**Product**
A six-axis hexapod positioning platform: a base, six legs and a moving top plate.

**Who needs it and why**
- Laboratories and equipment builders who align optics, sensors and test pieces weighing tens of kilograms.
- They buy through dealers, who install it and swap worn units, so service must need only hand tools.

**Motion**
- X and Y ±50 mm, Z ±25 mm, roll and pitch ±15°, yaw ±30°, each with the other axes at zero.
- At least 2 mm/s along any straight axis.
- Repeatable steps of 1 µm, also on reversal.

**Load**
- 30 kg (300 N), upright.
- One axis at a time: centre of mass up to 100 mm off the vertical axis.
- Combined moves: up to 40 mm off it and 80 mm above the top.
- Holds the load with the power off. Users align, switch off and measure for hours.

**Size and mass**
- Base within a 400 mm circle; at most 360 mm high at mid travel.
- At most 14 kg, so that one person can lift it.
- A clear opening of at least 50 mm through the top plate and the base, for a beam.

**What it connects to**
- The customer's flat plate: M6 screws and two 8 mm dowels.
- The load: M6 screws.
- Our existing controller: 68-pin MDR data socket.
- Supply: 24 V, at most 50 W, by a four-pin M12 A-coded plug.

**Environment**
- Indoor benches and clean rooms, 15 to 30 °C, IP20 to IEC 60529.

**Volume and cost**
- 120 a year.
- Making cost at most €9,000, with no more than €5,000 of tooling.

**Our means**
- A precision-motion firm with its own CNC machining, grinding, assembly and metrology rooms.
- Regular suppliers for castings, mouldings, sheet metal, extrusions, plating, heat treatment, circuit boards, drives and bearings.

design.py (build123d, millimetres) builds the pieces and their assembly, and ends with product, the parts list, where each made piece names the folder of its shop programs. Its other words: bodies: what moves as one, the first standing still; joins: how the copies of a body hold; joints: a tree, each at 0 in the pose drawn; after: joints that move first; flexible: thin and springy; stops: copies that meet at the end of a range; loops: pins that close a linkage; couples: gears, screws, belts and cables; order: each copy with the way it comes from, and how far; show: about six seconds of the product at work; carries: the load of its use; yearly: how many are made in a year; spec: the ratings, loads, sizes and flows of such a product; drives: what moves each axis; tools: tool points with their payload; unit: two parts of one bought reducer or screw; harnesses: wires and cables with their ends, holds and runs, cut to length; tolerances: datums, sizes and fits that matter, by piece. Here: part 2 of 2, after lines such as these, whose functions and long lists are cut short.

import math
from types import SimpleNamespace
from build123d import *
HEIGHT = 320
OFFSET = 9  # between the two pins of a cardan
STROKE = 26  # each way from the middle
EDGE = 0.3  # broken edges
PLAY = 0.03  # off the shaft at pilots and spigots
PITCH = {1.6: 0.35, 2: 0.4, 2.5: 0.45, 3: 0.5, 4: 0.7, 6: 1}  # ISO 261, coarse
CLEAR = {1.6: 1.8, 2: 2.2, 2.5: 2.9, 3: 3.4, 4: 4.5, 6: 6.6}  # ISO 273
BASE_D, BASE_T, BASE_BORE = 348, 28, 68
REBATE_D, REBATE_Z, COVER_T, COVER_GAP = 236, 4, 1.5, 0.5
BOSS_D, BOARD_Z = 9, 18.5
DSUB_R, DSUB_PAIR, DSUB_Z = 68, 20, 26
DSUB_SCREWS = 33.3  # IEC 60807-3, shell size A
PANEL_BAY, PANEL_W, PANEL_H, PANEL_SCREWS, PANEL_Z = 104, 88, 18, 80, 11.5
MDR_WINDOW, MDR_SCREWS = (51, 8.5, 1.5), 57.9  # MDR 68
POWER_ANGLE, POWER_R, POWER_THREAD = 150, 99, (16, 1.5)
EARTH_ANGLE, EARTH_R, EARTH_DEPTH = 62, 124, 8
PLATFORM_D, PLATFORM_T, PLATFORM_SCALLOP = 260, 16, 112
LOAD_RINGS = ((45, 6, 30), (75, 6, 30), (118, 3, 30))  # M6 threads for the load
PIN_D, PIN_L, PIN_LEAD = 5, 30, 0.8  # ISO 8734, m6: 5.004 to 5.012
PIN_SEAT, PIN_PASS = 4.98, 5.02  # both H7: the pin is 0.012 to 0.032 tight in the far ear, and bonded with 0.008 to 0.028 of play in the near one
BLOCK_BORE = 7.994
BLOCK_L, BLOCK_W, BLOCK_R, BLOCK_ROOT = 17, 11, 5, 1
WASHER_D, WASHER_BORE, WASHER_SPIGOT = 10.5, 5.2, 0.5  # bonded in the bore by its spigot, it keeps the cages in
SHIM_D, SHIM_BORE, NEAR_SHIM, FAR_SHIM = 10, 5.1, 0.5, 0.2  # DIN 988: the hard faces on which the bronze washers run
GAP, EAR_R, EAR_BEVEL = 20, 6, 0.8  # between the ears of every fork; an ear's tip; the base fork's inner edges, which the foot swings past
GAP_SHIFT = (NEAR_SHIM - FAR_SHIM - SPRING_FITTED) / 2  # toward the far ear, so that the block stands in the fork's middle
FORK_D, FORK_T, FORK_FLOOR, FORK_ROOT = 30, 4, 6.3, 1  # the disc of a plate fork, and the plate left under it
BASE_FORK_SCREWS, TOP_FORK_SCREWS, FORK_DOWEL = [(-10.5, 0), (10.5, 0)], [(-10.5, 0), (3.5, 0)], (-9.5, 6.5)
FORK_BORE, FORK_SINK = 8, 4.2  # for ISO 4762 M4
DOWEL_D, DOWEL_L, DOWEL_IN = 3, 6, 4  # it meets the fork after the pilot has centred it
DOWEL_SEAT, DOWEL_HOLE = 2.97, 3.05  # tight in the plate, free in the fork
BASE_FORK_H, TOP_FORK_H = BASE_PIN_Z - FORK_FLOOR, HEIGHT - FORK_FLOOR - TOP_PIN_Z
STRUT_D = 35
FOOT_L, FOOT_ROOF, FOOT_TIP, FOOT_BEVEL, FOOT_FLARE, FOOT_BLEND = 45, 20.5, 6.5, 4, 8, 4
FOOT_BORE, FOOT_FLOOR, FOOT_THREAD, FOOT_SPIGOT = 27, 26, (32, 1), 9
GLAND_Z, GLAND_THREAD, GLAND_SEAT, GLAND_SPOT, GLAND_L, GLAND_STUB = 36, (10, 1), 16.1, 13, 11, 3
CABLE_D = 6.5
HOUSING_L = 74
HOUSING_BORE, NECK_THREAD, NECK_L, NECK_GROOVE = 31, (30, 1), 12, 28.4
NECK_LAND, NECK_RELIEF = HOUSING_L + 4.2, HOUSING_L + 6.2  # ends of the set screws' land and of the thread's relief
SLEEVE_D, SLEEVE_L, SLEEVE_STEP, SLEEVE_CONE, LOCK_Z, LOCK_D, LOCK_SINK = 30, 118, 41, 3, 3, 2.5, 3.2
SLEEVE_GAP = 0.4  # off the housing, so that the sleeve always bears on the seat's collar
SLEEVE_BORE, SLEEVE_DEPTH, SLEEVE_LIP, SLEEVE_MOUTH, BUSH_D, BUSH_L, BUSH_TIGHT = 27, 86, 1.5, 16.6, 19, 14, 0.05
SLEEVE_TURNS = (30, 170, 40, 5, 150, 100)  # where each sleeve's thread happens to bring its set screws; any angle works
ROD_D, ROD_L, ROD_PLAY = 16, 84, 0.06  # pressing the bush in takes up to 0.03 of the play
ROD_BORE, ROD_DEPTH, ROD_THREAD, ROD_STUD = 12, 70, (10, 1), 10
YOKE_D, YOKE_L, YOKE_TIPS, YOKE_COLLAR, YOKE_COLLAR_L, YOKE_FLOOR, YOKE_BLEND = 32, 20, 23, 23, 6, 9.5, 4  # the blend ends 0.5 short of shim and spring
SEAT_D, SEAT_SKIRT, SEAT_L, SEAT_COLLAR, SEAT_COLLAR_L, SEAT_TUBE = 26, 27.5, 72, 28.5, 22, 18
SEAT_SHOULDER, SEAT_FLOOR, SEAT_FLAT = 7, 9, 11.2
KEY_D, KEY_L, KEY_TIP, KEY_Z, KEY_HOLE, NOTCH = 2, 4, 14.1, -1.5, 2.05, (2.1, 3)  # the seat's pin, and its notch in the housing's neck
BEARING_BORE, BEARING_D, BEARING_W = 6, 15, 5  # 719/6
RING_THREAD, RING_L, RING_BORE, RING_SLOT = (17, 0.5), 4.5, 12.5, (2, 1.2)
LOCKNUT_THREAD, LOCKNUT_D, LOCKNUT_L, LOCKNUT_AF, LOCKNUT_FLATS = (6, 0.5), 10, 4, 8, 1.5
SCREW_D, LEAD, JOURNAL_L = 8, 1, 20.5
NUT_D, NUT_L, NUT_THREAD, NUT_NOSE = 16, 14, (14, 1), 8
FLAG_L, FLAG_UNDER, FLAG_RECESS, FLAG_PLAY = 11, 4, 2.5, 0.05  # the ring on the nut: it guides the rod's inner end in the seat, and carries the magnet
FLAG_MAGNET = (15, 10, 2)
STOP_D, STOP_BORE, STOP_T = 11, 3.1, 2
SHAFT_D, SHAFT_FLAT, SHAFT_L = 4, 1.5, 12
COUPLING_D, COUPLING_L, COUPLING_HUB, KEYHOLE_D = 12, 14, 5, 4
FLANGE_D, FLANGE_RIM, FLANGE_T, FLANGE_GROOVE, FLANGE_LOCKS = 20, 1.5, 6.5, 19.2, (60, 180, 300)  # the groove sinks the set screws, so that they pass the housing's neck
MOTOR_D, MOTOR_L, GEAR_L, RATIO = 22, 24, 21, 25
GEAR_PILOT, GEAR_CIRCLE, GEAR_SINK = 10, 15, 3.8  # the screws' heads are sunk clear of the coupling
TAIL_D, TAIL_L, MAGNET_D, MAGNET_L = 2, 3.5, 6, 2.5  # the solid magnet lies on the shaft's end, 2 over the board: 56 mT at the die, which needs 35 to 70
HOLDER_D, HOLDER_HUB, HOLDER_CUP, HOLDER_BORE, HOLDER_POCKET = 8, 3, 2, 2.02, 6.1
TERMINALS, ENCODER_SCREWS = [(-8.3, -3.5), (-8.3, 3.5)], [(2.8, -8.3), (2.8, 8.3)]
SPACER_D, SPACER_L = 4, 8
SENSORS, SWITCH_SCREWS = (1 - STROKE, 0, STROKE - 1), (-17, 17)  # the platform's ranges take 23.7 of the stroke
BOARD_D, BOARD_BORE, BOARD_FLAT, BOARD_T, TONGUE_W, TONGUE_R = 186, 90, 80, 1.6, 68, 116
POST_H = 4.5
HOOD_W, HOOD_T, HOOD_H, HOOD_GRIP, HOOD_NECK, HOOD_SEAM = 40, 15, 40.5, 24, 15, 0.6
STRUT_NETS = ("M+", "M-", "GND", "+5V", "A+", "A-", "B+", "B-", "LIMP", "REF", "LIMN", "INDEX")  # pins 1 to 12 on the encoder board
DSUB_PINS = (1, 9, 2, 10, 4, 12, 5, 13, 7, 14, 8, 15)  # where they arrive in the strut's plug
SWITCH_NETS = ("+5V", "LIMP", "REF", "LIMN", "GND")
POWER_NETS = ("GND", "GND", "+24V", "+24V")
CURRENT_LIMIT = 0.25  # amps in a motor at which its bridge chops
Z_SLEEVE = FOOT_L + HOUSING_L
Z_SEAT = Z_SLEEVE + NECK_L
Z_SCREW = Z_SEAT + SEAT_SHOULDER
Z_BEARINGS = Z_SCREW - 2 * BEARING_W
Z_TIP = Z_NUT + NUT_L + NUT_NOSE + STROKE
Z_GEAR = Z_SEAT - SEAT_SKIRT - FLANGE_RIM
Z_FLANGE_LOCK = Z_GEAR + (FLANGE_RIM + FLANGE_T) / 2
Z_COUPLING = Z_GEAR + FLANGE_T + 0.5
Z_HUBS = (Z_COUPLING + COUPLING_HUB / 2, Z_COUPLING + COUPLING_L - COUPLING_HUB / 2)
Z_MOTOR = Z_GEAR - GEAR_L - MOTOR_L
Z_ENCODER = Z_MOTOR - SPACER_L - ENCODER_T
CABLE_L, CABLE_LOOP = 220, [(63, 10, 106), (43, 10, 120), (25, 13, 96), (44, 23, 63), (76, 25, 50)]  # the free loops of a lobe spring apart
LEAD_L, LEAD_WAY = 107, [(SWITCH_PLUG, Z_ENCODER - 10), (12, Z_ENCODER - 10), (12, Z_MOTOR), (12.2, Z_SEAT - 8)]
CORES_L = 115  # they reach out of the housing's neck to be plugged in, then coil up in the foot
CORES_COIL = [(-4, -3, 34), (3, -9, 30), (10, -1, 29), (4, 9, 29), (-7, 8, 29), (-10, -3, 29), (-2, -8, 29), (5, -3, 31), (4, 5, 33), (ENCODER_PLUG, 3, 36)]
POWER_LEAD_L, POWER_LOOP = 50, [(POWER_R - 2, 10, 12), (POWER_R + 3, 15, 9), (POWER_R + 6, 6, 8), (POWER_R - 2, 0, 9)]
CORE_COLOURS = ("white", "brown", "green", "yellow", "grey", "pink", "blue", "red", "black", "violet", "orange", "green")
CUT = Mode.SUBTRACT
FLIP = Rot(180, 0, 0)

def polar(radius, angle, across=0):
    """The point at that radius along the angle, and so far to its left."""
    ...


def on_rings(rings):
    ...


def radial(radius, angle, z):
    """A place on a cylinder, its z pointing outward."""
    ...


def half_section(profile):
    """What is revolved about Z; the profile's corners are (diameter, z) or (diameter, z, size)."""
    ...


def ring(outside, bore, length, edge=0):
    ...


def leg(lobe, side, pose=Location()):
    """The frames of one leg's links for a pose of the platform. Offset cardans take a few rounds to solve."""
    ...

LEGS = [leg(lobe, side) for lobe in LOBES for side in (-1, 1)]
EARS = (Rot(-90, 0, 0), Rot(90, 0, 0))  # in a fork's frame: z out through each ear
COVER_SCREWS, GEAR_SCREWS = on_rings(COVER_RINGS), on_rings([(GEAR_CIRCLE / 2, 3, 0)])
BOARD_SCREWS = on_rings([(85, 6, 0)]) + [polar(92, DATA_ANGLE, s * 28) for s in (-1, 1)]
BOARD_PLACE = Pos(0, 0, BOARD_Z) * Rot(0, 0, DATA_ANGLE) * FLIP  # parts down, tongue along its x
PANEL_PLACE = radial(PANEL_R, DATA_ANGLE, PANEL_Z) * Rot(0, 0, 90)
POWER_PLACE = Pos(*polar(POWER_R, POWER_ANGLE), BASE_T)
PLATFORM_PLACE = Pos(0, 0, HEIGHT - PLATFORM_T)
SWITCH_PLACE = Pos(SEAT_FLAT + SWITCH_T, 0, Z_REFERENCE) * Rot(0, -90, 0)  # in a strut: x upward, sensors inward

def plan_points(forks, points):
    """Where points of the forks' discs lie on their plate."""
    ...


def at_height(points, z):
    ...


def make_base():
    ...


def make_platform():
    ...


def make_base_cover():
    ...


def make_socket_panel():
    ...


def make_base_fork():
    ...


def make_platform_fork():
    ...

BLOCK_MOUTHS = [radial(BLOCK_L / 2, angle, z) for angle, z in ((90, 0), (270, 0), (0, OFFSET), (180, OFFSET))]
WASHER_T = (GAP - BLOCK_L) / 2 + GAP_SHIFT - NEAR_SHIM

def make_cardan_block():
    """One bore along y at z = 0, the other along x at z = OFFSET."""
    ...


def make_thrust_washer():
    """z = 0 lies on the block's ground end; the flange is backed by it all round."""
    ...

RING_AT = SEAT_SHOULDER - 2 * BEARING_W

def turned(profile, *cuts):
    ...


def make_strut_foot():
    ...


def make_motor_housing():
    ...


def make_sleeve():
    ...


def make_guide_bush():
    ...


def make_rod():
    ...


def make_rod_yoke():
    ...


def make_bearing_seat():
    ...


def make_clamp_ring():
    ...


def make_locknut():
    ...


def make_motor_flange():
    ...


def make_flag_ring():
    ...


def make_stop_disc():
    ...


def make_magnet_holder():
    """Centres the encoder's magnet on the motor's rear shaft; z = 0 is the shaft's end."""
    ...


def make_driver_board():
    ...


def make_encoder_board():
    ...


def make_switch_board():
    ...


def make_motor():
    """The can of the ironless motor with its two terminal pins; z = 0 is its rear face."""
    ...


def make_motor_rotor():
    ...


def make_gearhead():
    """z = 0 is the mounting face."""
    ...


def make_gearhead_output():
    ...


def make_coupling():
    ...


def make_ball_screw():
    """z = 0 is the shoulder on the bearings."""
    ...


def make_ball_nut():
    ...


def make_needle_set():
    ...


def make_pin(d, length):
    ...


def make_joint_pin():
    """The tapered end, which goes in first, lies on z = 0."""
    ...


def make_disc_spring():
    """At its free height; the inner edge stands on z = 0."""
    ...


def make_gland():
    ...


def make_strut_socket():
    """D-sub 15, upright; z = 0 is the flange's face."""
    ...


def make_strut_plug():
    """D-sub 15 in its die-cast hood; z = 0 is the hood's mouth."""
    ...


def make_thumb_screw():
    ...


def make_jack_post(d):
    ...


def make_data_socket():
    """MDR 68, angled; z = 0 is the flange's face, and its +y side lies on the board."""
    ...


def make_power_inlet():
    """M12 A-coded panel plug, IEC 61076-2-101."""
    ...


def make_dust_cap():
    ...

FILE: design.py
def make_screw(d, length, head_d, head_h, key, domed=False):
    """Origin under the head; without a head, a set screw with its origin on its top."""
    head = [(d, 0), (head_d, 0), (head_d, head_h, -0.7 * head_h if domed else 0.08 * d), (0, head_h)] if head_h else [(d, 0), (0, 0)]
    with BuildPart() as screw:
        revolve(half_section([(0, -length), (d, -length, 0.12 * d), *head]), Axis.Z)
        with BuildSketch(Plane.XY.offset(head_h)):
            RegularPolygon(key / 2, 6, major_radius=False)
        extrude(amount=-(0.55 * head_h or 1.2), mode=CUT)
    return screw.part


def make_countersunk_screw(d, length, head_d):
    """Origin on the head's face."""
    with BuildPart() as screw:
        revolve(half_section([(0, -length), (d, -length, 0.12 * d), (d, (d - head_d) / 2), (head_d, 0), (0, 0)]), Axis.Z)
        with BuildSketch():
            RegularPolygon(0.35 * d, 6, major_radius=False)
        extrude(amount=-0.3 * d, mode=CUT)
    return screw.part


if __name__ == "__main__":
    struts, rods, sockets = [g.strut for g in LEGS], [g.rod for g in LEGS], [g.socket for g in LEGS]
    nuts = [p * Pos(0, 0, -YOKE_L - ROD_L - NUT_L) for p in rods]
    sleeves = [p * Pos(0, 0, Z_SLEEVE) * Rot(0, 0, turn - 90) for p, turn in zip(struts, SLEEVE_TURNS)]
    forks = [p for g in LEGS for p in (g.base_fork, g.strut, g.rod, g.top_fork)]
    discs = [p for g in LEGS for p in (g.base_fork * Pos(0, 0, -BASE_FORK_H), g.top_fork * Pos(0, 0, -TOP_FORK_H))]
    fork_screws = [disc * p for disc, points in zip(discs, [BASE_FORK_SCREWS, TOP_FORK_SCREWS] * len(LEGS)) for p in at_height(points, FORK_SINK - FORK_FLOOR)]
    posts = [Pos(s * DSUB_SCREWS / 2, 0, BASE_T) for s in (-1, 1)]
    bearings = [Pos(0, 0, Z_BEARINGS + k * BEARING_W) for k in (0, 1)]
    earth = Pos(*polar(EARTH_R, EARTH_ANGLE), BASE_T)
    set_screw, button_screw = make_screw(3, 3, 0, 0, 1.5), make_screw(3, 6, 5.7, 1.65, 2, domed=True)

    def copies(piece, frames, *places):
        """The piece at each place within each frame."""
        return [f * p * piece for f in frames for p in places or [Location()]]

    assembly = Compound(children=[
        Location() * make_base(),  # Base-1
        PLATFORM_PLACE * make_platform(),  # Platform-1
        *copies(make_base_fork(), [g.base_fork for g in LEGS]),  # Base fork
        *copies(make_platform_fork(), [g.top_fork for g in LEGS]),  # Platform fork
        *copies(make_pin(DOWEL_D, DOWEL_L), discs, Pos(*FORK_DOWEL, -DOWEL_IN)),  # Fork dowel
        *copies(make_screw(4, 6, 7, 4, 3), fork_screws, FLIP),  # Fork screw
        *copies(make_cardan_block(), [p for g in LEGS for p in (g.lower, g.upper)]),  # Cardan block
        *copies(make_needle_set(), forks, *[e * Pos(0, 0, (BLOCK_L / 2 - WASHER_SPIGOT) / 2) for e in EARS]),  # Needle bearing
        *copies(make_joint_pin(), forks, EARS[0] * Pos(0, 0, -PIN_L / 2)),  # Joint pin
        *copies(make_thrust_washer(), forks, *[e * Pos(0, 0, BLOCK_L / 2) for e in EARS]),  # Thrust washer
        *copies(turned(ring(SHIM_D, SHIM_BORE, NEAR_SHIM)), forks, EARS[0] * Pos(0, 0, BLOCK_L / 2 + WASHER_T)),  # Thrust shim
        *copies(turned(ring(SHIM_D, SHIM_BORE, FAR_SHIM)), forks, EARS[1] * Pos(0, 0, BLOCK_L / 2 + WASHER_T)),  # Spring shim
        *copies(make_disc_spring(), forks, EARS[1] * Pos(0, 0, BLOCK_L / 2 + WASHER_T + FAR_SHIM)),  # Disc spring
        *copies(make_strut_foot(), struts),  # Strut foot
        *copies(make_gland(), struts, radial(GLAND_SEAT, 180, GLAND_Z)),  # Cable gland
        *copies(make_motor_housing(), struts, Pos(0, 0, FOOT_L)),  # Motor housing
        *copies(make_sleeve(), sleeves),  # Sleeve
        *copies(make_screw(LOCK_D, LOCK_D, 0, 0, 1.3), sleeves, *[radial(NECK_THREAD[0] / 2 + LOCK_D, a, LOCK_Z) for a in (90, 270)]),  # Sleeve set screw
        *copies(make_guide_bush(), sleeves, Pos(0, 0, SLEEVE_L - SLEEVE_LIP - BUSH_L)),  # Guide bush
        *copies(make_rod_yoke(), rods),  # Rod yoke
        *copies(make_rod(), nuts, Pos(0, 0, NUT_L)),  # Rod
        *copies(make_ball_nut(), nuts),  # Ball nut
        *copies(make_flag_ring(), nuts, Pos(0, 0, -FLAG_UNDER)),  # Flag ring
        *copies(turned(ring(*FLAG_MAGNET, EDGE)), nuts, Pos(0, 0, FLAG_RECESS - FLAG_UNDER) * FLIP),  # Flag magnet
        *copies(make_ball_screw(), struts, Pos(0, 0, Z_SCREW)),  # Ball screw
        *copies(make_stop_disc(), struts, Pos(0, 0, Z_TIP)),  # Stop disc
        *copies(button_screw, struts, Pos(0, 0, Z_TIP + STOP_T)),  # Stop screw
        *copies(make_bearing_seat(), struts, Pos(0, 0, Z_SEAT)),  # Bearing seat
        *copies(make_pin(KEY_D, KEY_L), struts, radial(KEY_TIP - KEY_L, 180, Z_SEAT + KEY_Z)),  # Seat pin
        *copies(turned(ring(8.9, BEARING_BORE, BEARING_W)), struts, *bearings),  # Screw bearing inner ring
        *copies(turned([(9, 0.3), (12, 0.3), (12, 0), (BEARING_D, 0, EDGE), (BEARING_D, BEARING_W, EDGE), (12, BEARING_W), (12, BEARING_W - 0.3), (9, BEARING_W - 0.3)]), struts, *bearings),  # Screw bearing outer ring
        *copies(make_locknut(), struts, bearings[0]),  # Locknut
        *copies(make_clamp_ring(), struts, bearings[0]),  # Clamp ring
        *copies(make_coupling(), struts, Pos(0, 0, Z_COUPLING)),  # Coupling
        *copies(set_screw, struts, *[radial(SHAFT_FLAT + 3, 90, z) for z in Z_HUBS]),  # Coupling set screw
        *copies(make_motor_flange(), struts, Pos(0, 0, Z_GEAR)),  # Motor flange
        *copies(set_screw, struts, *[radial(FLANGE_GROOVE / 2 + 3, a, Z_FLANGE_LOCK) for a in FLANGE_LOCKS]),  # Flange set screw
        *copies(make_countersunk_screw(2, 10, GEAR_SINK), struts, *at_height(GEAR_SCREWS, Z_GEAR + FLANGE_T)),  # Gearhead screw
        *copies(make_gearhead(), struts, Pos(0, 0, Z_GEAR)),  # Gearhead
        *copies(make_gearhead_output(), struts, Pos(0, 0, Z_GEAR)),  # Gearhead output
        *copies(make_motor(), struts, Pos(0, 0, Z_MOTOR)),  # Motor
        *copies(make_motor_rotor(), struts, Pos(0, 0, Z_MOTOR)),  # Motor rotor
        *copies(make_magnet_holder(), struts, Pos(0, 0, Z_MOTOR - TAIL_L)),  # Magnet holder
        *copies(make_pin(MAGNET_D, MAGNET_L), struts, Pos(0, 0, Z_MOTOR - TAIL_L - MAGNET_L)),  # Encoder magnet
        *copies(turned(ring(SPACER_D, CLEAR[2], SPACER_L)), struts, *at_height(ENCODER_SCREWS, Z_MOTOR - SPACER_L)),  # Encoder spacer
        *copies(make_encoder_board(), struts, Pos(0, 0, Z_ENCODER)),  # Encoder board
        *copies(make_screw(2, 12, 3.8, 2, 1.5), struts, *[p * FLIP for p in at_height(ENCODER_SCREWS, Z_ENCODER)]),  # Encoder screw
        *copies(make_switch_board(), struts, SWITCH_PLACE),  # Limit switch board
        *copies(make_screw(1.6, 2.5, 3.2, 1.3, 0.9, domed=True), struts, *[SWITCH_PLACE * Pos(x, 0) * FLIP for x in SWITCH_SCREWS]),  # Switch board screw
        BOARD_PLACE * make_driver_board(),  # Driver board-1
        *copies(button_screw, at_height(BOARD_SCREWS, BOARD_Z - BOARD_T), FLIP),  # Board screw
        *copies(make_strut_socket(), sockets, Pos(0, 0, DSUB_Z)),  # Strut socket
        *copies(make_jack_post(3), sockets, *posts),  # Jack post
        *copies(make_strut_plug(), sockets, Pos(0, 0, BASE_T + POST_H)),  # Strut plug
        *copies(make_thumb_screw(), sockets, *[p * Pos(0, 0, POST_H + HOOD_GRIP) for p in posts]),  # Thumb screw
        PANEL_PLACE * make_data_socket(),  # Data socket-1
        PANEL_PLACE * make_socket_panel(),  # Socket panel-1
        *copies(make_jack_post(2.5), [PANEL_PLACE], *[Pos(s * MDR_SCREWS / 2, 0, COVER_T) for s in (-1, 1)]),  # Data jack post
        *copies(button_screw, [PANEL_PLACE], *[Pos(s * PANEL_SCREWS / 2, 0, COVER_T) for s in (-1, 1)]),  # Panel screw
        POWER_PLACE * make_power_inlet(),  # Power inlet-1
        POWER_PLACE * Pos(0, 0, 12) * make_dust_cap(),  # Dust cap-1
        *copies(turned(ring(9, 4.3, 0.8)), [earth], Pos(0, 0, 0), Pos(0, 0, 0.8)),  # Earth washer
        earth * Pos(0, 0, 1.6) * make_screw(4, 8, 7, 4, 3),  # Earth screw-1
        Pos(0, 0, REBATE_Z - COVER_T) * make_base_cover(),  # Base cover-1
        *copies(button_screw, at_height(COVER_SCREWS, REBATE_Z - COVER_T), FLIP),  # Cover screw
    ])


# ================================================================ The product
def point(place, x=0, y=0, z=0):
    return list((place * Pos(x, y, z)).position)


def way(place, x=0, y=0, z=0):
    return list((place * Pos(x, y, z)).position - place.position)


def own(n, *names):
    """Leg n's copy of each of these pieces."""
    return [f"{name}-{n}" for name in names]


def several(n, name, count):
    """The n-th lot of so many copies of a piece."""
    return [f"{name}-{count * (n - 1) + k}" for k in range(1, count + 1)]


def block_set(k):
    """A cardan block with what it carries. A leg's two blocks and four pins count from the base up."""
    return own(k, "Cardan block") + several(k, "Needle bearing", 4) + several(k, "Thrust washer", 4)


def pin_set(k):
    """What stands still in a fork."""
    return own(k, "Joint pin", "Thrust shim", "Spring shim", "Disc spring")


def leg_forks(n):
    """A leg's forks, by the number of their pins."""
    return dict(enumerate(own(n, "Base fork", "Strut foot", "Rod yoke", "Platform fork"), 4 * n - 3))


def leg_bodies(n):
    return {
        f"lower cardan {n}": block_set(2 * n - 1),
        f"housing {n}": own(n, "Strut foot", "Cable gland", "Motor housing", "Sleeve", "Guide bush", "Bearing seat", "Clamp ring", "Motor flange", "Gearhead",
                            "Motor", "Encoder board", "Limit switch board", "Seat pin") + pin_set(4 * n - 2)
        + [c for name in ("Sleeve set screw", "Screw bearing outer ring", "Encoder spacer", "Encoder screw", "Switch board screw") for c in several(n, name, 2)]
        + several(n, "Flange set screw", 3) + several(n, "Gearhead screw", 3),
        f"spindle {n}": own(n, "Ball screw", "Stop disc", "Stop screw", "Locknut", "Coupling", "Gearhead output")
        + several(n, "Screw bearing inner ring", 2) + several(n, "Coupling set screw", 2),
        f"rotor {n}": own(n, "Motor rotor", "Magnet holder", "Encoder magnet"),
        f"rod {n}": own(n, "Rod", "Rod yoke", "Ball nut", "Flag ring", "Flag magnet") + pin_set(4 * n - 1),
        f"upper cardan {n}": block_set(2 * n),
    }


def leg_joints(n, g):
    def hinge(name, on, moves, place, axis, **more):
        return {"name": f"{name} {n}", "type": "hinge", "on": on, "moves": moves, "at": point(place), "axis": way(place, *axis), **more}

    y, z, housing = (0, 1, 0), (0, 0, 1), f"housing {n}"
    return [
        hinge("base pin", "base", f"lower cardan {n}", g.base_fork, y),
        hinge("foot pin", f"lower cardan {n}", housing, g.strut, y),
        {"name": f"strut {n}", "type": "turn-slide", "on": housing, "moves": f"rod {n}", "at": point(g.strut, z=Z_SLEEVE + SLEEVE_L - BUSH_L / 2),
         "axis": way(g.strut, *z), "range": {"slide": [-STROKE, STROKE], "turn": [-60, 60]}},
        hinge("screw", housing, f"spindle {n}", g.strut * Pos(0, 0, Z_SCREW - BEARING_W), z),
        hinge("motor", housing, f"rotor {n}", g.strut * Pos(0, 0, Z_MOTOR + MOTOR_L / 2), z),
        hinge("yoke pin", f"rod {n}", f"upper cardan {n}", g.rod, y),
    ] + [hinge("platform pin", f"upper cardan {n}", "platform", g.top_fork, y)] * (n == 1)


def put(names, place, direction, travel):
    return {"put": names, "from": way(place, *direction), "travel": travel}


def strut_steps(n, g):
    """One strut with both its cardans, built on the bench."""
    s, above, below = g.strut, (0, 0, 1), (0, 0, -1)
    sleeve = s * Rot(0, 0, SLEEVE_TURNS[n - 1])
    inner, outer, hubs = (several(n, name, 2) for name in ("Screw bearing inner ring", "Screw bearing outer ring", "Coupling set screw"))

    def block(k, *forks):
        """Short slave pins keep each spring and its shim on the block, until the joint's pins push them out."""
        springs = [put([copy], fork, (0, -1, 0), 12) for j, fork in enumerate(forks, 2 * k - 1) for copy in pin_set(j)[2:]]
        ways = [(fork, (0, y, 0)) for fork in forks for y in (1, -1)]
        return {"group": f"block {k}", "steps": [{"put": own(k, "Cardan block")}, *[put([copy], *w, 12) for copy, w in zip(block_set(k)[1:], 2 * ways)], *springs]}

    def shimmed(k, fork):
        """A fork, and the shim that is bonded to its near ear."""
        return [{"put": [leg_forks(n)[k]]}, {"put": [pin_set(k)[1]], "path": [way(fork, y=-GAP / 2), way(fork, x=FORK_D)]}]

    def pin(k, fork):
        """Slides through near ear and needles, and is pressed into the far ear only, which lies on the anvil. Retaining compound
        goes on its tail for the last 5 mm, and a clamp keeps the ears from spreading until that has set."""
        return put(own(k, "Joint pin"), fork, (0, 1, 0), PIN_L + 6)

    return [
        {"group": f"flag {n}", "steps": [{"put": own(n, "Flag ring")}, put(own(n, "Flag magnet"), s, below, 10)]},  # south pole outward
        {"group": f"screw {n}", "steps": [
            {"put": own(n, "Ball screw", "Ball nut")}, put([f"@flag {n}"], s, below, 65),
            put(own(n, "Stop disc"), s, above, 10), put(own(n, "Stop screw"), s, above, 12)]},
        {"group": f"magnet {n}", "steps": [{"put": own(n, "Magnet holder")}, put(own(n, "Encoder magnet"), s, below, 10)]},
        {"group": f"motor {n}", "steps": [
            {"put": own(n, "Gearhead", "Gearhead output", "Motor", "Motor rotor")},
            put(own(n, "Motor flange"), s, above, 20), put(several(n, "Gearhead screw", 3), s, above, 20),
            put([f"@magnet {n}"], s, below, 12), put(several(n, "Encoder spacer", 2), s, below, 12),
            put(own(n, "Encoder board"), s, below, 12), put(several(n, "Encoder screw", 2), s, below, 20)]},
        {"group": f"drive {n}", "steps": [
            {"put": own(n, "Bearing seat")}, put(own(n, "Seat pin"), s, (-1, 0, 0), 8), put([f"@screw {n}"], s, above, 90),
            put([inner[1], outer[1]], s, below, 40), put([inner[0], outer[0]], s, below, 40),
            put(own(n, "Locknut"), s, below, 30), put(own(n, "Clamp ring"), s, below, 30),  # the screw is held by the flats on its tip
            put(own(n, "Rod"), s, above, 45),  # tightened with the nut run out, where its flats stand clear of the seat
            put(own(n, "Coupling"), s, below, 30), put([f"@motor {n}"], s, below, 20),
            *[put([screw], s, polar(1, a), 8) for screw, a in zip(several(n, "Flange set screw", 3), FLANGE_LOCKS)],
            put(hubs, s, (0, 1, 0), 15), put(own(n, "Limit switch board"), s, (1, 0, 0), 10), put(several(n, "Switch board screw", 2), s, (1, 0, 0), 10)]},
        {"group": f"sleeve {n}", "steps": [{"put": own(n, "Sleeve")}, put(own(n, "Guide bush"), s, below, 125)]},
        block(2 * n - 1, g.base_fork, s), block(2 * n, g.rod, g.top_fork),
        {"group": f"base fork {n}", "steps": shimmed(4 * n - 3, g.base_fork)}, {"group": f"platform fork {n}", "steps": shimmed(4 * n, g.top_fork)},
        {"group": f"upper joint {n}", "steps": [
            *shimmed(4 * n - 1, g.rod), put([f"@block {2 * n}"], s, above, 20), pin(4 * n - 1, g.rod),
            put([f"@platform fork {n}"], g.top_fork, below, 20), pin(4 * n, g.top_fork)]},
        {"group": f"strut {n}", "steps": [
            *shimmed(4 * n - 2, s), put([f"@block {2 * n - 1}"], s, below, 30), pin(4 * n - 2, s),
            put([f"@base fork {n}"], g.base_fork, below, 30), pin(4 * n - 3, g.base_fork), put(own(n, "Cable gland"), s, (-1, 0, 0), 10),
            # The housing is screwed on empty. The drive is plugged in above its neck and slides in onto its pin, so no thread winds up the wires
            put(own(n, "Motor housing"), s, above, 20), put([f"@drive {n}"], s, above, 100), put([f"@sleeve {n}"], s, above, 170),
            *[put([screw], sleeve, (x, 0, 0), 8) for screw, x in zip(several(n, "Sleeve set screw", 2), (1, -1))],
            put([f"@upper joint {n}"], s, above, 15)]},
    ]


def strut_harnesses(n, g):
    """The white cable from the base into the foot, and the lead from the encoder board up to the switches."""
    s, lobe, encoder = g.strut, Rot(0, 0, g.lobe), f"Encoder board-{n}"
    loop = [point(lobe, u, g.side * v, z) for u, v, z in CABLE_LOOP]
    amps = [CURRENT_LIMIT if net in ("M+", "M-") else 0.1 if net in ("GND", "+5V") else 0.02 for net in STRUT_NETS]
    return [
        {"name": f"Strut cable {n}", "after": f"Cable gland-{n}",
         "ends": {"plug": {"on": f"Strut socket-{n}", "drawn": f"Strut plug-{n}", "by": "D-sub 15", "at": point(g.socket, z=BASE_T + POST_H + HOOD_H), "out": [0, 0, 1],
                           "keyed": "by the strut's number on hood and base"},  # a cable also reaches the other socket of its lobe
                  "jacket": {"on": f"Strut foot-{n}", "by": "strip", "at": point(s, 1 - FOOT_BORE / 2, 0, GLAND_Z), "along": way(s, x=1)},
                  "encoder": {"board": encoder, "ref": "J1", "fitted_in_place": True}},
         "holds": {"gland": {"by": f"Cable gland-{n}", "at": point(s, -GLAND_SEAT - (GLAND_L - GLAND_STUB) / 2, 0, GLAND_Z), "along": way(s, x=1)}},
         "runs": [["plug", CABLE_L, *loop, "gland", 8, "jacket"], ["jacket", CORES_L, *[point(s, *p) for p in CORES_COIL], "encoder"]],
         # The cores lie in twisted pairs under a foil screen
         "cables": [{"kind": "12x0.08 white robot cable", "d": CABLE_D, "from": "plug", "to": "jacket",
                     "cores": [[net, str(pin), str(k), colour, a] for k, (net, pin, colour, a) in enumerate(zip(STRUT_NETS, DSUB_PINS, CORE_COLOURS, amps), 1)]}],
         "wires": [[net, f"jacket.{k}", f"encoder.{k}", f"AWG28 PTFE {colour}", a] for k, (net, colour, a) in enumerate(zip(STRUT_NETS, CORE_COLOURS, amps), 1)]},
        {"name": f"Switch lead {n}", "after": f"Switch board screw-{2 * n}",
         "ends": {"encoder": {"board": encoder, "ref": "J2"}, "switches": {"board": f"Limit switch board-{n}", "ref": "J1", "out": way(s, z=-1)}},
         "runs": [{"via": ["encoder", LEAD_L, *[point(s, x, 0, z) for x, z in LEAD_WAY], "switches"], "cover": "bonded", "dressed": True}],
         "wires": [[net, f"encoder.{k}", f"switches.{k}", f"AWG32 PTFE {colour}", 0.03] for k, (net, colour) in enumerate(zip(SWITCH_NETS, CORE_COLOURS), 1)]},
    ]


def move(x=0, y=0, z=0, roll=0, pitch=0, yaw=0):
    """The six strokes for a pose of the platform about the middle of its underside."""
    pose = Pos(x, y, z) * PLATFORM_PLACE * Rot(roll, pitch, yaw) * PLATFORM_PLACE.inverse()
    return {"move": {f"strut {n}.slide": round(leg(g.lobe, g.side, pose).length - g.length, 2) for n, g in NUMBERED}, "seconds": 1}


def made(folder, material, finish):
    return {"folder": folder, "material": material, "finish": finish}


def thread(male, size, start, end, place=Location()):
    d, pitch = size if isinstance(size, tuple) else (size, PITCH[size])
    return {"male": male, "d": d, "pitch": pitch, "from": point(place, z=start), "to": point(place, z=end)}


def fit(size, d, z, centre=(0, 0), **more):
    """The tolerance of a round face about Z."""
    return {"at": [centre[0], centre[1] - d / 2, z], "size": size, **more}


def fork_fits(*more):
    """The pin's seats, and the faces of the gap, which are finished in one pass."""
    faces = [{"at": [0, s * GAP / 2 + GAP_SHIFT, -(PIN_D + SHIM_D) / 4], "place": 0.02, "ra": 0.8} for s in (1, -1)]
    seats = [{"at": [0, s * (GAP + FORK_D) / 4, d / 2], "size": "H7"} for s, d in ((1, PIN_PASS), (-1, PIN_SEAT))]
    return {"features": [*seats, *faces, *more]}


def seat_fits(forks, pilot_z, dowel_z):
    """A plate's pilots, and the dowel holes that are reamed in the same set-up. Calibration takes out what is left of a pilot's position."""
    return ([{"at": [*at, pilot_z], "d": FORK_D, "size": "H7", "position": 0.1} for at in plan_points(forks, [(0, 0)])]
            + [{"at": [*at, dowel_z], "d": DOWEL_SEAT, "size": "H7"} for at in plan_points(forks, [FORK_DOWEL])])


NUMBERED = list(enumerate(LEGS, 1))
WORLD, ABOVE, BELOW = Location(), (0, 0, 1), (0, 0, -1)
ALUMINIUM, SHEET, STAINLESS, BRONZE, NICKEL = "aluminium 6061-T6", "aluminium 5052-H32", "stainless steel 303", "phosphor bronze", "nickel"
GEAR_MOTOR = "ironless DC motor 22 mm, 24 V, 7 mNm, 4300 rpm, with preloaded zero-backlash spur gearbox 25:1, 0.13 N m"
BALL_SCREW = "ground ball screw and preloaded nut 8 x 1, thread 80 long, 0.8 kN"
BEARING = "angular contact ball bearing 719/6, 6 x 15 x 5"

product = {
    "name": "Six-axis hexapod positioning platform",
    "yearly": 120,
    "pieces": {
        "Base": made("base", ALUMINIUM, NICKEL),
        "Platform": made("platform", ALUMINIUM, NICKEL),
        "Base cover": made("base_cover", SHEET, NICKEL),
        "Socket panel": made("socket_panel", SHEET, NICKEL),
        "Base fork": made("base_fork", STAINLESS, "stainless steel"),
        "Platform fork": made("platform_fork", STAINLESS, "stainless steel"),
        "Cardan block": made("cardan_block", "stainless steel 440C", "stainless steel"),  # hardened to 58 to 60 HRC: the needles run in its bores
        "Thrust washer": made("thrust_washer", BRONZE, "bronze"),
        "Strut foot": made("strut_foot", STAINLESS, NICKEL) | {"threads": [thread(True, FOOT_THREAD, FOOT_L + 2, FOOT_L + FOOT_SPIGOT)]},
        "Motor housing": made("motor_housing", ALUMINIUM, NICKEL)
        | {"threads": [thread(False, FOOT_THREAD, 0, FOOT_SPIGOT + 2), thread(True, NECK_THREAD, NECK_RELIEF, HOUSING_L + NECK_L)]},
        "Sleeve": made("sleeve", ALUMINIUM, NICKEL) | {"threads": [thread(False, NECK_THREAD, 5, NECK_L + 2)]},
        "Guide bush": made("guide_bush", BRONZE, "bronze"),
        "Rod": made("rod", STAINLESS, "polished stainless steel")
        | {"threads": [thread(False, NUT_THREAD, 0, NUT_NOSE + 2), thread(True, ROD_THREAD, ROD_L + 2, ROD_L + ROD_STUD)]},
        "Rod yoke": made("rod_yoke", STAINLESS, "stainless steel") | {"threads": [thread(False, ROD_THREAD, -YOKE_L, -YOKE_FLOOR)]},
        "Bearing seat": made("bearing_seat", STAINLESS, "stainless steel") | {"threads": [thread(False, RING_THREAD, RING_AT - 6, RING_AT - 0.4)]},
        "Clamp ring": made("clamp_ring", STAINLESS, "stainless steel") | {"threads": [thread(True, RING_THREAD, -RING_L, -1.2)]},
        "Locknut": made("locknut", STAINLESS, "stainless steel"),
        "Motor flange": made("motor_flange", ALUMINIUM, "aluminium"),
        "Flag ring": made("flag_ring", BRONZE, "bronze"),
        "Stop disc": made("stop_disc", STAINLESS, "stainless steel"),
        "Magnet holder": made("magnet_holder", ALUMINIUM, "aluminium"),
        "Driver board": made("driver_board", "FR4", "green"),
        "Encoder board": made("encoder_board", "FR4", "green"),
        "Limit switch board": made("switch_board", "FR4", "green"),
        "Motor": {"bought": GEAR_MOTOR, "material": "steel", "finish": "blackened steel", "grams": 38,
                  "threads": [thread(False, 2, 0, 5, Pos(*p)) for p in ENCODER_SCREWS]},
        "Motor rotor": {"bought": GEAR_MOTOR, "material": "copper and steel", "finish": "copper", "grams": 8},
        "Gearhead": {"bought": GEAR_MOTOR, "material": "stainless steel", "finish": "steel", "grams": 38,
                     "threads": [thread(False, 2, 0, -4.5, Pos(*p)) for p in GEAR_SCREWS]},
        "Gearhead output": {"bought": GEAR_MOTOR, "material": "steel", "finish": "bright steel", "grams": 15},
        "Encoder magnet": {"bought": "encoder disc magnet 6 x 2.5, SmCo, diametric", "material": "samarium cobalt", "finish": "nickel", "grams": 0.6},
        "Encoder spacer": {"bought": f"round spacer M2 x {SPACER_L}, bore {CLEAR[2]}, outside {SPACER_D}, aluminium", "material": "aluminium", "finish": "aluminium", "grams": 0.2},
        "Coupling": {"bought": "slit coupling 12 x 14, bores 4, 0.3 N m", "material": "stainless steel", "finish": "bright steel", "grams": 9,
                     "threads": [thread(False, 3, COUPLING_D / 2, SHAFT_D / 2, radial(0, 90, z - Z_COUPLING)) for z in Z_HUBS]},
        "Ball screw": {"bought": BALL_SCREW, "material": "stainless bearing steel", "finish": "bright steel", "grams": 32,
                       "threads": [thread(True, (SCREW_D, LEAD), 0, Z_TIP - Z_SCREW), thread(False, 3, Z_TIP - Z_SCREW, Z_TIP - Z_SCREW - 7),
                                   thread(True, LOCKNUT_THREAD, -2 * BEARING_W - LOCKNUT_L - 0.5, 1 - 2 * BEARING_W)]},
        "Ball nut": {"bought": BALL_SCREW, "material": "stainless bearing steel", "finish": "grey steel", "grams": 22,
                     "threads": [thread(False, (SCREW_D, LEAD), 0, NUT_L + NUT_NOSE), thread(True, NUT_THREAD, NUT_L, NUT_L + NUT_NOSE)]},
        "Screw bearing inner ring": {"bought": BEARING, "material": "stainless bearing steel", "finish": "bright steel", "grams": 1.3},
        "Screw bearing outer ring": {"bought": BEARING, "material": "stainless bearing steel", "finish": "bright steel", "grams": 2.7},
        "Needle bearing": {"bought": "needle roller and cage bearing K 5 x 8 x 8, needle sorts 0/-2 to -5/-7 um", "material": "stainless bearing steel", "finish": "bright steel", "grams": 1},
        "Joint pin": {"bought": "hardened dowel pin 5 m6 x 30, ISO 8734, stainless bearing steel, 58 HRC", "material": "hardened stainless steel", "finish": "bright steel", "grams": 4.6},
        **{f"{name} shim": {"bought": f"shim ring 5 x 10 x {t}, DIN 988, spring-hard stainless steel", "material": "stainless spring steel 301", "finish": "bright steel", "grams": grams}
           for name, t, grams in (("Thrust", NEAR_SHIM, 0.23), ("Spring", FAR_SHIM, 0.09))},
        "Disc spring": {"bought": "disc spring DIN 2093 B, 10 x 5.2 x 0.4, stainless, 200 N", "material": "stainless spring steel", "finish": "bright steel", "grams": 0.18, "flexible": True},
        "Flag magnet": {"bought": "ring magnet 15 x 10 x 2, SmCo, magnetised along", "material": "samarium cobalt", "finish": "nickel", "grams": 1.6},
        "Cable gland": {"bought": "miniature brass cable gland M10 x 1, cable 3 to 6.5 mm", "material": "brass, nickel plated", "finish": "chrome", "grams": 6,
                        "threads": [thread(True, GLAND_THREAD, 0, -GLAND_STUB)]},
        "Strut plug": {"bought": "D-sub 15 plug with die-cast hood", "material": "zinc, nickel plated", "finish": "nickel", "grams": 48},
        "Thumb screw": {"bought": "D-sub thumb screw M3 x 27", "material": "steel, nickel plated", "finish": "chrome", "grams": 4,
                        "threads": [thread(True, 3, 2 - HOOD_GRIP, -HOOD_GRIP - 3)]},
        "Strut socket": {"bought": "D-sub 15 board socket, upright, M3 inserts, 3 A", "material": "steel and PBT", "finish": "zinc steel", "grams": 10,
                         "threads": [thread(False, 3, 0, -6, Pos(s * DSUB_SCREWS / 2, 0)) for s in (-1, 1)]},
        "Data socket": {"bought": "MDR 68 board socket, angled", "material": "steel and PBT", "finish": "zinc steel", "grams": 18,
                        "threads": [thread(False, 2.5, 0, -6, Pos(s * MDR_SCREWS / 2, 0)) for s in (-1, 1)]},
        **{name: {"bought": f"jack post M{d} x 6, hexagon 5 x 4.5", "material": "brass, nickel plated", "finish": "nickel", "grams": 1,
                  "threads": [thread(True, d, 0, -6), thread(False, d, POST_H, POST_H - 3.8)]} for name, d in (("Jack post", 3), ("Data jack post", 2.5))},
        "Power inlet": {"bought": "circular connector M12 A, 4 pins, male, panel, front mount, 250 V, 4 A", "material": "brass, nickel plated", "finish": "chrome",
                        "grams": 22, "threads": [thread(True, POWER_THREAD, 0, -8), thread(True, (12, 1), 12, 22)]},
        "Dust cap": {"bought": "M12 screw-on dust cap", "material": "PA6", "finish": "#14246e plastic", "grams": 2, "threads": [thread(False, (12, 1), 0, 16)]},
        "Fork dowel": {"bought": "ISO2338 3x6"},
        "Seat pin": {"bought": "ISO2338 2x4"},
        "Fork screw": {"bought": "ISO4762 M4x6", "finish": "stainless steel"},
        "Earth screw": {"bought": "ISO4762 M4x8", "finish": "stainless steel"},
        "Earth washer": {"bought": "ISO7089 M4", "finish": "stainless steel"},
        "Gearhead screw": {"bought": "countersunk screw M2 x 10, ISO 14581", "material": "stainless steel", "finish": "stainless steel", "grams": 0.25,
                           "threads": [thread(True, 2, -1.2, -10)]},
        "Encoder screw": {"bought": "ISO4762 M2x12", "finish": "stainless steel"},

        "Switch board screw": {"bought": "ISO7045 M1.6x2.5", "finish": "stainless steel"},
        **{f"{name} screw": {"bought": "ISO7380 M3x6", "finish": "stainless steel"} for name in ("Stop", "Board", "Panel", "Cover")},
        **{f"{name} set screw": {"bought": "ISO4026 M3x3", "finish": "stainless steel"} for name in ("Coupling", "Flange")},
        "Sleeve set screw": {"bought": "ISO4026 M2.5x2.5", "finish": "stainless steel"},
    },
    "bodies": {
        "base": ["Base-1"],
        **{name: members for n, _ in NUMBERED for name, members in leg_bodies(n).items()},
        "platform": ["Platform-1"] + [c for n, _ in NUMBERED for c in own(n, "Platform fork") + own(2 * n, "Fork dowel") + several(2 * n, "Fork screw", 2) + pin_set(4 * n)],
    },
    "joins": [["Data socket-1", "Driver board-1", "solder"]] + [join for n, _ in NUMBERED for join in (
        own(n, "Guide bush", "Sleeve") + ["press"], own(n, "Flag ring", "Ball nut") + ["glue"],
        own(n, "Magnet holder", "Motor rotor") + ["glue"], own(n, "Encoder magnet", "Magnet holder") + ["glue"],
        [f"Strut socket-{n}", "Driver board-1", "solder"], own(n, "Motor", "Encoder board") + ["solder"],
        [f"Fork dowel-{2 * n - 1}", "Base-1", "press"], [f"Fork dowel-{2 * n}", "Platform-1", "press"],
        own(n, "Flag magnet", "Flag ring") + ["glue"], own(n, "Seat pin", "Bearing seat") + ["glue"],
        *[[copy, fork, how] for k, fork in leg_forks(n).items() for copy, how in zip(pin_set(k), ("press", "glue"))],
        *[[f"Joint pin-{k}", fork, "glue"] for k, fork in leg_forks(n).items()],  # in the near ear
        *[[washer, f"Cardan block-{k}", "glue"] for k in (2 * n - 1, 2 * n) for washer in several(k, "Thrust washer", 4)],
        *[[screw, fork, "glue"] for k, fork in enumerate(own(n, "Base fork", "Platform fork"), 2 * n - 1) for screw in several(k, "Fork screw", 2)],
        own(n, "Rod yoke", "Rod") + ["glue"], own(n, "Ball nut", "Rod") + ["glue"], own(n, "Locknut", "Ball screw") + ["glue"],
        own(n, "Clamp ring", "Bearing seat") + ["glue"], own(n, "Stop screw", "Ball screw") + ["glue"], own(n, "Motor housing", "Strut foot") + ["glue"],
        *[[screw, f"Coupling-{n}", "glue"] for screw in several(n, "Coupling set screw", 2)])],
    # The cardans' pins have no range of their own: they swing only as far as the closed legs take them, not all round
    # They swing clear in every combination of the six strokes: base, foot, yoke and platform pin then stand up to 36, 39, 39 and 56 degrees from square
    "joints": [joint for n, g in NUMBERED for joint in leg_joints(n, g)],
    # The platform pins of legs 2 to 6 close the loops; each is carried at both its ends
    "loops": [{"between": [f"upper cardan {n}", "platform"], "at": point(g.top_fork, y=s * 6), "axis": way(g.top_fork, y=1)} for n, g in NUMBERED[1:] for s in (-1, 1)],
    # A rod's twist also turns its nut on the screw, by 0.16 mm at most, which the controller takes out
    "couples": [couple for n, _ in NUMBERED for couple in (
        {"follows": f"screw {n}", "drive": f"strut {n}.slide", "ratio": -360 / LEAD, "between": own(n, "Ball screw", "Ball nut"), "unit": True},
        {"follows": f"motor {n}", "drive": f"screw {n}", "ratio": RATIO, "between": own(n, "Motor rotor", "Gearhead output"), "unit": True})],
    "stops": [stop for n, _ in NUMBERED for stop in (
        {"joint": f"strut {n}.slide", "at": -STROKE, "between": own(n, "Flag ring", "Bearing seat")},
        {"joint": f"strut {n}.slide", "at": STROKE, "between": own(n, "Ball nut", "Stop disc")})],
    "drives": [{"joint": f"strut {n}.slide", "by": own(n, "Motor", "Motor rotor"), "rated": 300, "peak": 500, "speed": 2.7, "brake": False} for n, _ in NUMBERED],
    # Rails: 24 V, 3 A from the controller's supply by the M12 inlet, fused on the driver board; 5 V from its converter, fused at 1 A.
    # Motor n: bridge n (24 kHz PWM) by its 10 mH choke, its relay, strut cable n and the encoder board. It has 37 ohm and 0.8 mH, and gives 29 mNm/A,
    # of which brushes and the gearhead's preload take 1.2 mNm; the gearhead passes 74 %, the screw 90 %, and nut and bearings drag 10 mNm.
    # So 300 N takes 0.16 A, and 21 V at full speed. The bridge chops at 0.25 A, and the choke keeps the mean at 0.23 to 0.24 A, which gives 520 to 540 N;
    # even without any drag that is 0.128 N m in the gearhead and 725 N on the ball screw and the stops.
    # There is no brake yet: the same drag is 50 mNm at the screw and holds an estimated 350 N, against the 300 N that the load limits below allow on a strut.
    # That margin is too thin to trust 30 kg to, so brakes closed by springs must be added before release.
    # Encoder n and switches n: 5 V by strut cable n and switch lead n; their signals go back the same way to the data socket.
    # Referencing takes two passes: all six struts go to their reference switches, which gives each rod its twist at home; then each crosses its switch again from below.
    # The counts from that edge to the index are measured at calibration and kept in the driver board's ID chip. A strut's zero is the index (one in 0.04 mm)
    # nearest to that count, so the edge may stray 0.02 mm either way at any phase; past 0.015 the controller reports an error. At a limit it stops all six.
    # The controller's stop button opens ENABLE at the data socket. That, or a lost cable or supply, shuts the bridges off, and the relays short the motors.
    "harnesses": [harness for n, g in NUMBERED for harness in strut_harnesses(n, g)] + [
        {"name": "Power lead", "after": f"Board screw-{len(BOARD_SCREWS)}",
         "ends": {"inlet": {"on": "Power inlet-1", "by": "lead", "at": point(POWER_PLACE, z=-8), "out": [0, 0, -1],
                            "pins": {str(k): point(POWER_PLACE, *polar(2.5, 90 * k - 45), -8) for k in range(1, 5)}},
                  "board": {"board": "Driver board-1", "ref": "J1"}},
         "runs": [["inlet", POWER_LEAD_L, *[point(Rot(0, 0, POWER_ANGLE), *p) for p in POWER_LOOP], "board"]],
         "wires": [[net, f"inlet.{k}", f"board.{k}", "AWG22 PTFE " + ("black" if net == "GND" else "red"), 2] for k, net in enumerate(POWER_NETS, 1)]}],
    # Load limits, upright: within the single-axis ranges 30 kg may stand over any thread (292 N on a strut). In combined poses, up to the limit switches,
    # its centre of mass lies within 45 mm of the axis (24 kg: 75 mm; 19 kg: 118 mm) and 100 mm of the top face (296 N)
    "tools": [{"on": "Platform-1", "at": [0, 0, HEIGHT], "payload_kg": 30}],
    "carries": [{"on": ["Platform-1"], "newtons": 300}],
    # Each strut's plug is soldered to its cable on the bench and arrives with the strut
    "order": [
        {"put": ["Base-1"]},
        put([f"Fork dowel-{2 * n - 1}" for n, _ in NUMBERED] + ["Power inlet-1", "Earth washer-1"], WORLD, ABOVE, 30),
        put(["Dust cap-1", "Earth washer-2"], WORLD, ABOVE, 20), put(["Earth screw-1"], WORLD, ABOVE, 20),
        {"group": "board", "steps": [{"put": ["Driver board-1"]}, put(several(1, "Strut socket", 6), WORLD, ABOVE, 10), put(["Data socket-1"], WORLD, BELOW, 10)]},
        put(["@board"], WORLD, BELOW, 40), put(several(1, "Jack post", 12), WORLD, ABOVE, 12), put(several(1, "Board screw", len(BOARD_SCREWS)), WORLD, BELOW, 30),
        put(["Socket panel-1"], PANEL_PLACE, ABOVE, 25), put(several(1, "Panel screw", 2) + several(1, "Data jack post", 2), PANEL_PLACE, ABOVE, 25),
        put(["Base cover-1"], WORLD, BELOW, 10), put(several(1, "Cover screw", len(COVER_SCREWS)), WORLD, BELOW, 15),
        *[step for n, g in NUMBERED for step in strut_steps(n, g) + [
            put([f"@strut {n}"], WORLD, ABOVE, 25), put(several(2 * n - 1, "Fork screw", 2), WORLD, BELOW, 15),
            put(own(n, "Strut plug"), WORLD, ABOVE, 12), put(several(n, "Thumb screw", 2), WORLD, ABOVE, 45)]],
        {"group": "platform", "steps": [{"put": ["Platform-1"]}, put([f"Fork dowel-{2 * n}" for n, _ in NUMBERED], WORLD, BELOW, 20)]},
        # The platform lies on a height post through both apertures, the rods run in. One strut after another is held upright,
        # driven out until its fork enters the pilot, and screwed fast; the six entries are one step here
        put(["@platform"], WORLD, ABOVE, 20), *[put(several(2 * n, "Fork screw", 2), WORLD, ABOVE, 15) for n, _ in NUMBERED],
    ],
    "show": [move(z=25), move(z=-25), move(x=50), move(y=50), move(roll=15), move(pitch=15), move(yaw=30), move()],
    "spec": {"size": [None, None, HEIGHT], "grams": 12000, "volts": 24, "watts": 50, "ip": 20,
             "loads": [{"on": "Platform-1", "newtons": 300, "way": list(BELOW), "at": [*on_rings(LOAD_RINGS)[-1], HEIGHT]}]},
    # The rod has 0.03 to 0.09 of play in the pressed bush, and the flag ring 0.05 to 0.09 in the seat; the sleeve's gap stays between 0.25 and 0.55
    "tolerances": {
        "Base": {"features": seat_fits([g.base_fork for g in LEGS], FORK_FLOOR + 1, FORK_FLOOR - 2)},
        "Platform": {"features": seat_fits([g.top_fork for g in LEGS], PLATFORM_T - FORK_FLOOR - 1, PLATFORM_T - FORK_FLOOR + 2)},
        "Base fork": fork_fits(fit("h7", FORK_D - PLAY, FORK_T / 2 - BASE_FORK_H)),
        "Platform fork": fork_fits(fit("h7", FORK_D - PLAY, FORK_T / 2 - TOP_FORK_H)),
        "Strut foot": fork_fits(),
        "Rod yoke": fork_fits(),
        "Cardan block": {"features": [{"at": [0, 0, z], "size": "H5", "ra": 0.2} for z in (0, OFFSET)]
                         + [{"at": point(mouth, y=(BLOCK_BORE + BLOCK_W) / 4), "place": 0.01} for mouth in BLOCK_MOUTHS]},
        "Thrust washer": {"datums": [[0, WASHER_D / 2 - 0.5, 0]], "features": [{"at": [0, WASHER_BORE / 2 + 1, WASHER_T], "place": 0.01, "ra": 0.4}]},
        "Magnet holder": {"features": [fit("H7", HOLDER_BORE, HOLDER_HUB / 2)]},
        "Motor housing": {"datums": [[0, STRUT_D / 2 - 1, HOUSING_L]],
                          "features": [fit("H7", SEAT_D, NECK_LAND), {"at": [0, SEAT_D / 2 + 0.8, HOUSING_L + NECK_L], "place": 0.05}]},
        "Bearing seat": {"datums": [[0, SEAT_COLLAR / 2 - 0.6, 0]],
                         "features": [fit("H7", BEARING_D, SEAT_SHOULDER - BEARING_W, ra=0.8), fit("H7", SEAT_TUBE, SEAT_L / 2, ra=0.8, position=0.02),
                                      fit("H7", FLANGE_D, 1 - SEAT_SKIRT), fit("h7", SEAT_D - PLAY, -NECK_L / 2), fit("h7", SEAT_COLLAR - PLAY, SEAT_COLLAR_L / 2),
                                      {"at": [0, SEAT_COLLAR / 2 - 1, SEAT_COLLAR_L], "place": 0.05}]},
        "Sleeve": {"datums": [[0, SEAT_COLLAR / 2 - 0.4, NECK_L + SEAT_COLLAR_L]],
                   "features": [fit("H7", SEAT_COLLAR, NECK_L + SEAT_COLLAR_L / 2), fit("H7", BUSH_D, SLEEVE_L - BUSH_L / 2, position=0.02),
                                {"at": [STRUT_D / 2 - 1, 0, SLEEVE_GAP], "place": 0.05}]},
        "Guide bush": {"features": [fit("H7", ROD_D, BUSH_L / 2, ra=0.8), fit("h7", BUSH_D + BUSH_TIGHT, BUSH_L / 2)]},
        "Rod": {"features": [fit("h6", ROD_D - ROD_PLAY, ROD_L / 2, ra=0.2)]},
        "Flag ring": {"features": [fit("h7", SEAT_TUBE - FLAG_PLAY, FLAG_L / 2, ra=0.8)]},
        "Motor flange": {"features": [fit("h7", FLANGE_D - PLAY, FLANGE_RIM + 0.5), fit("H7", GEAR_PILOT, FLANGE_RIM)]},
    },
}
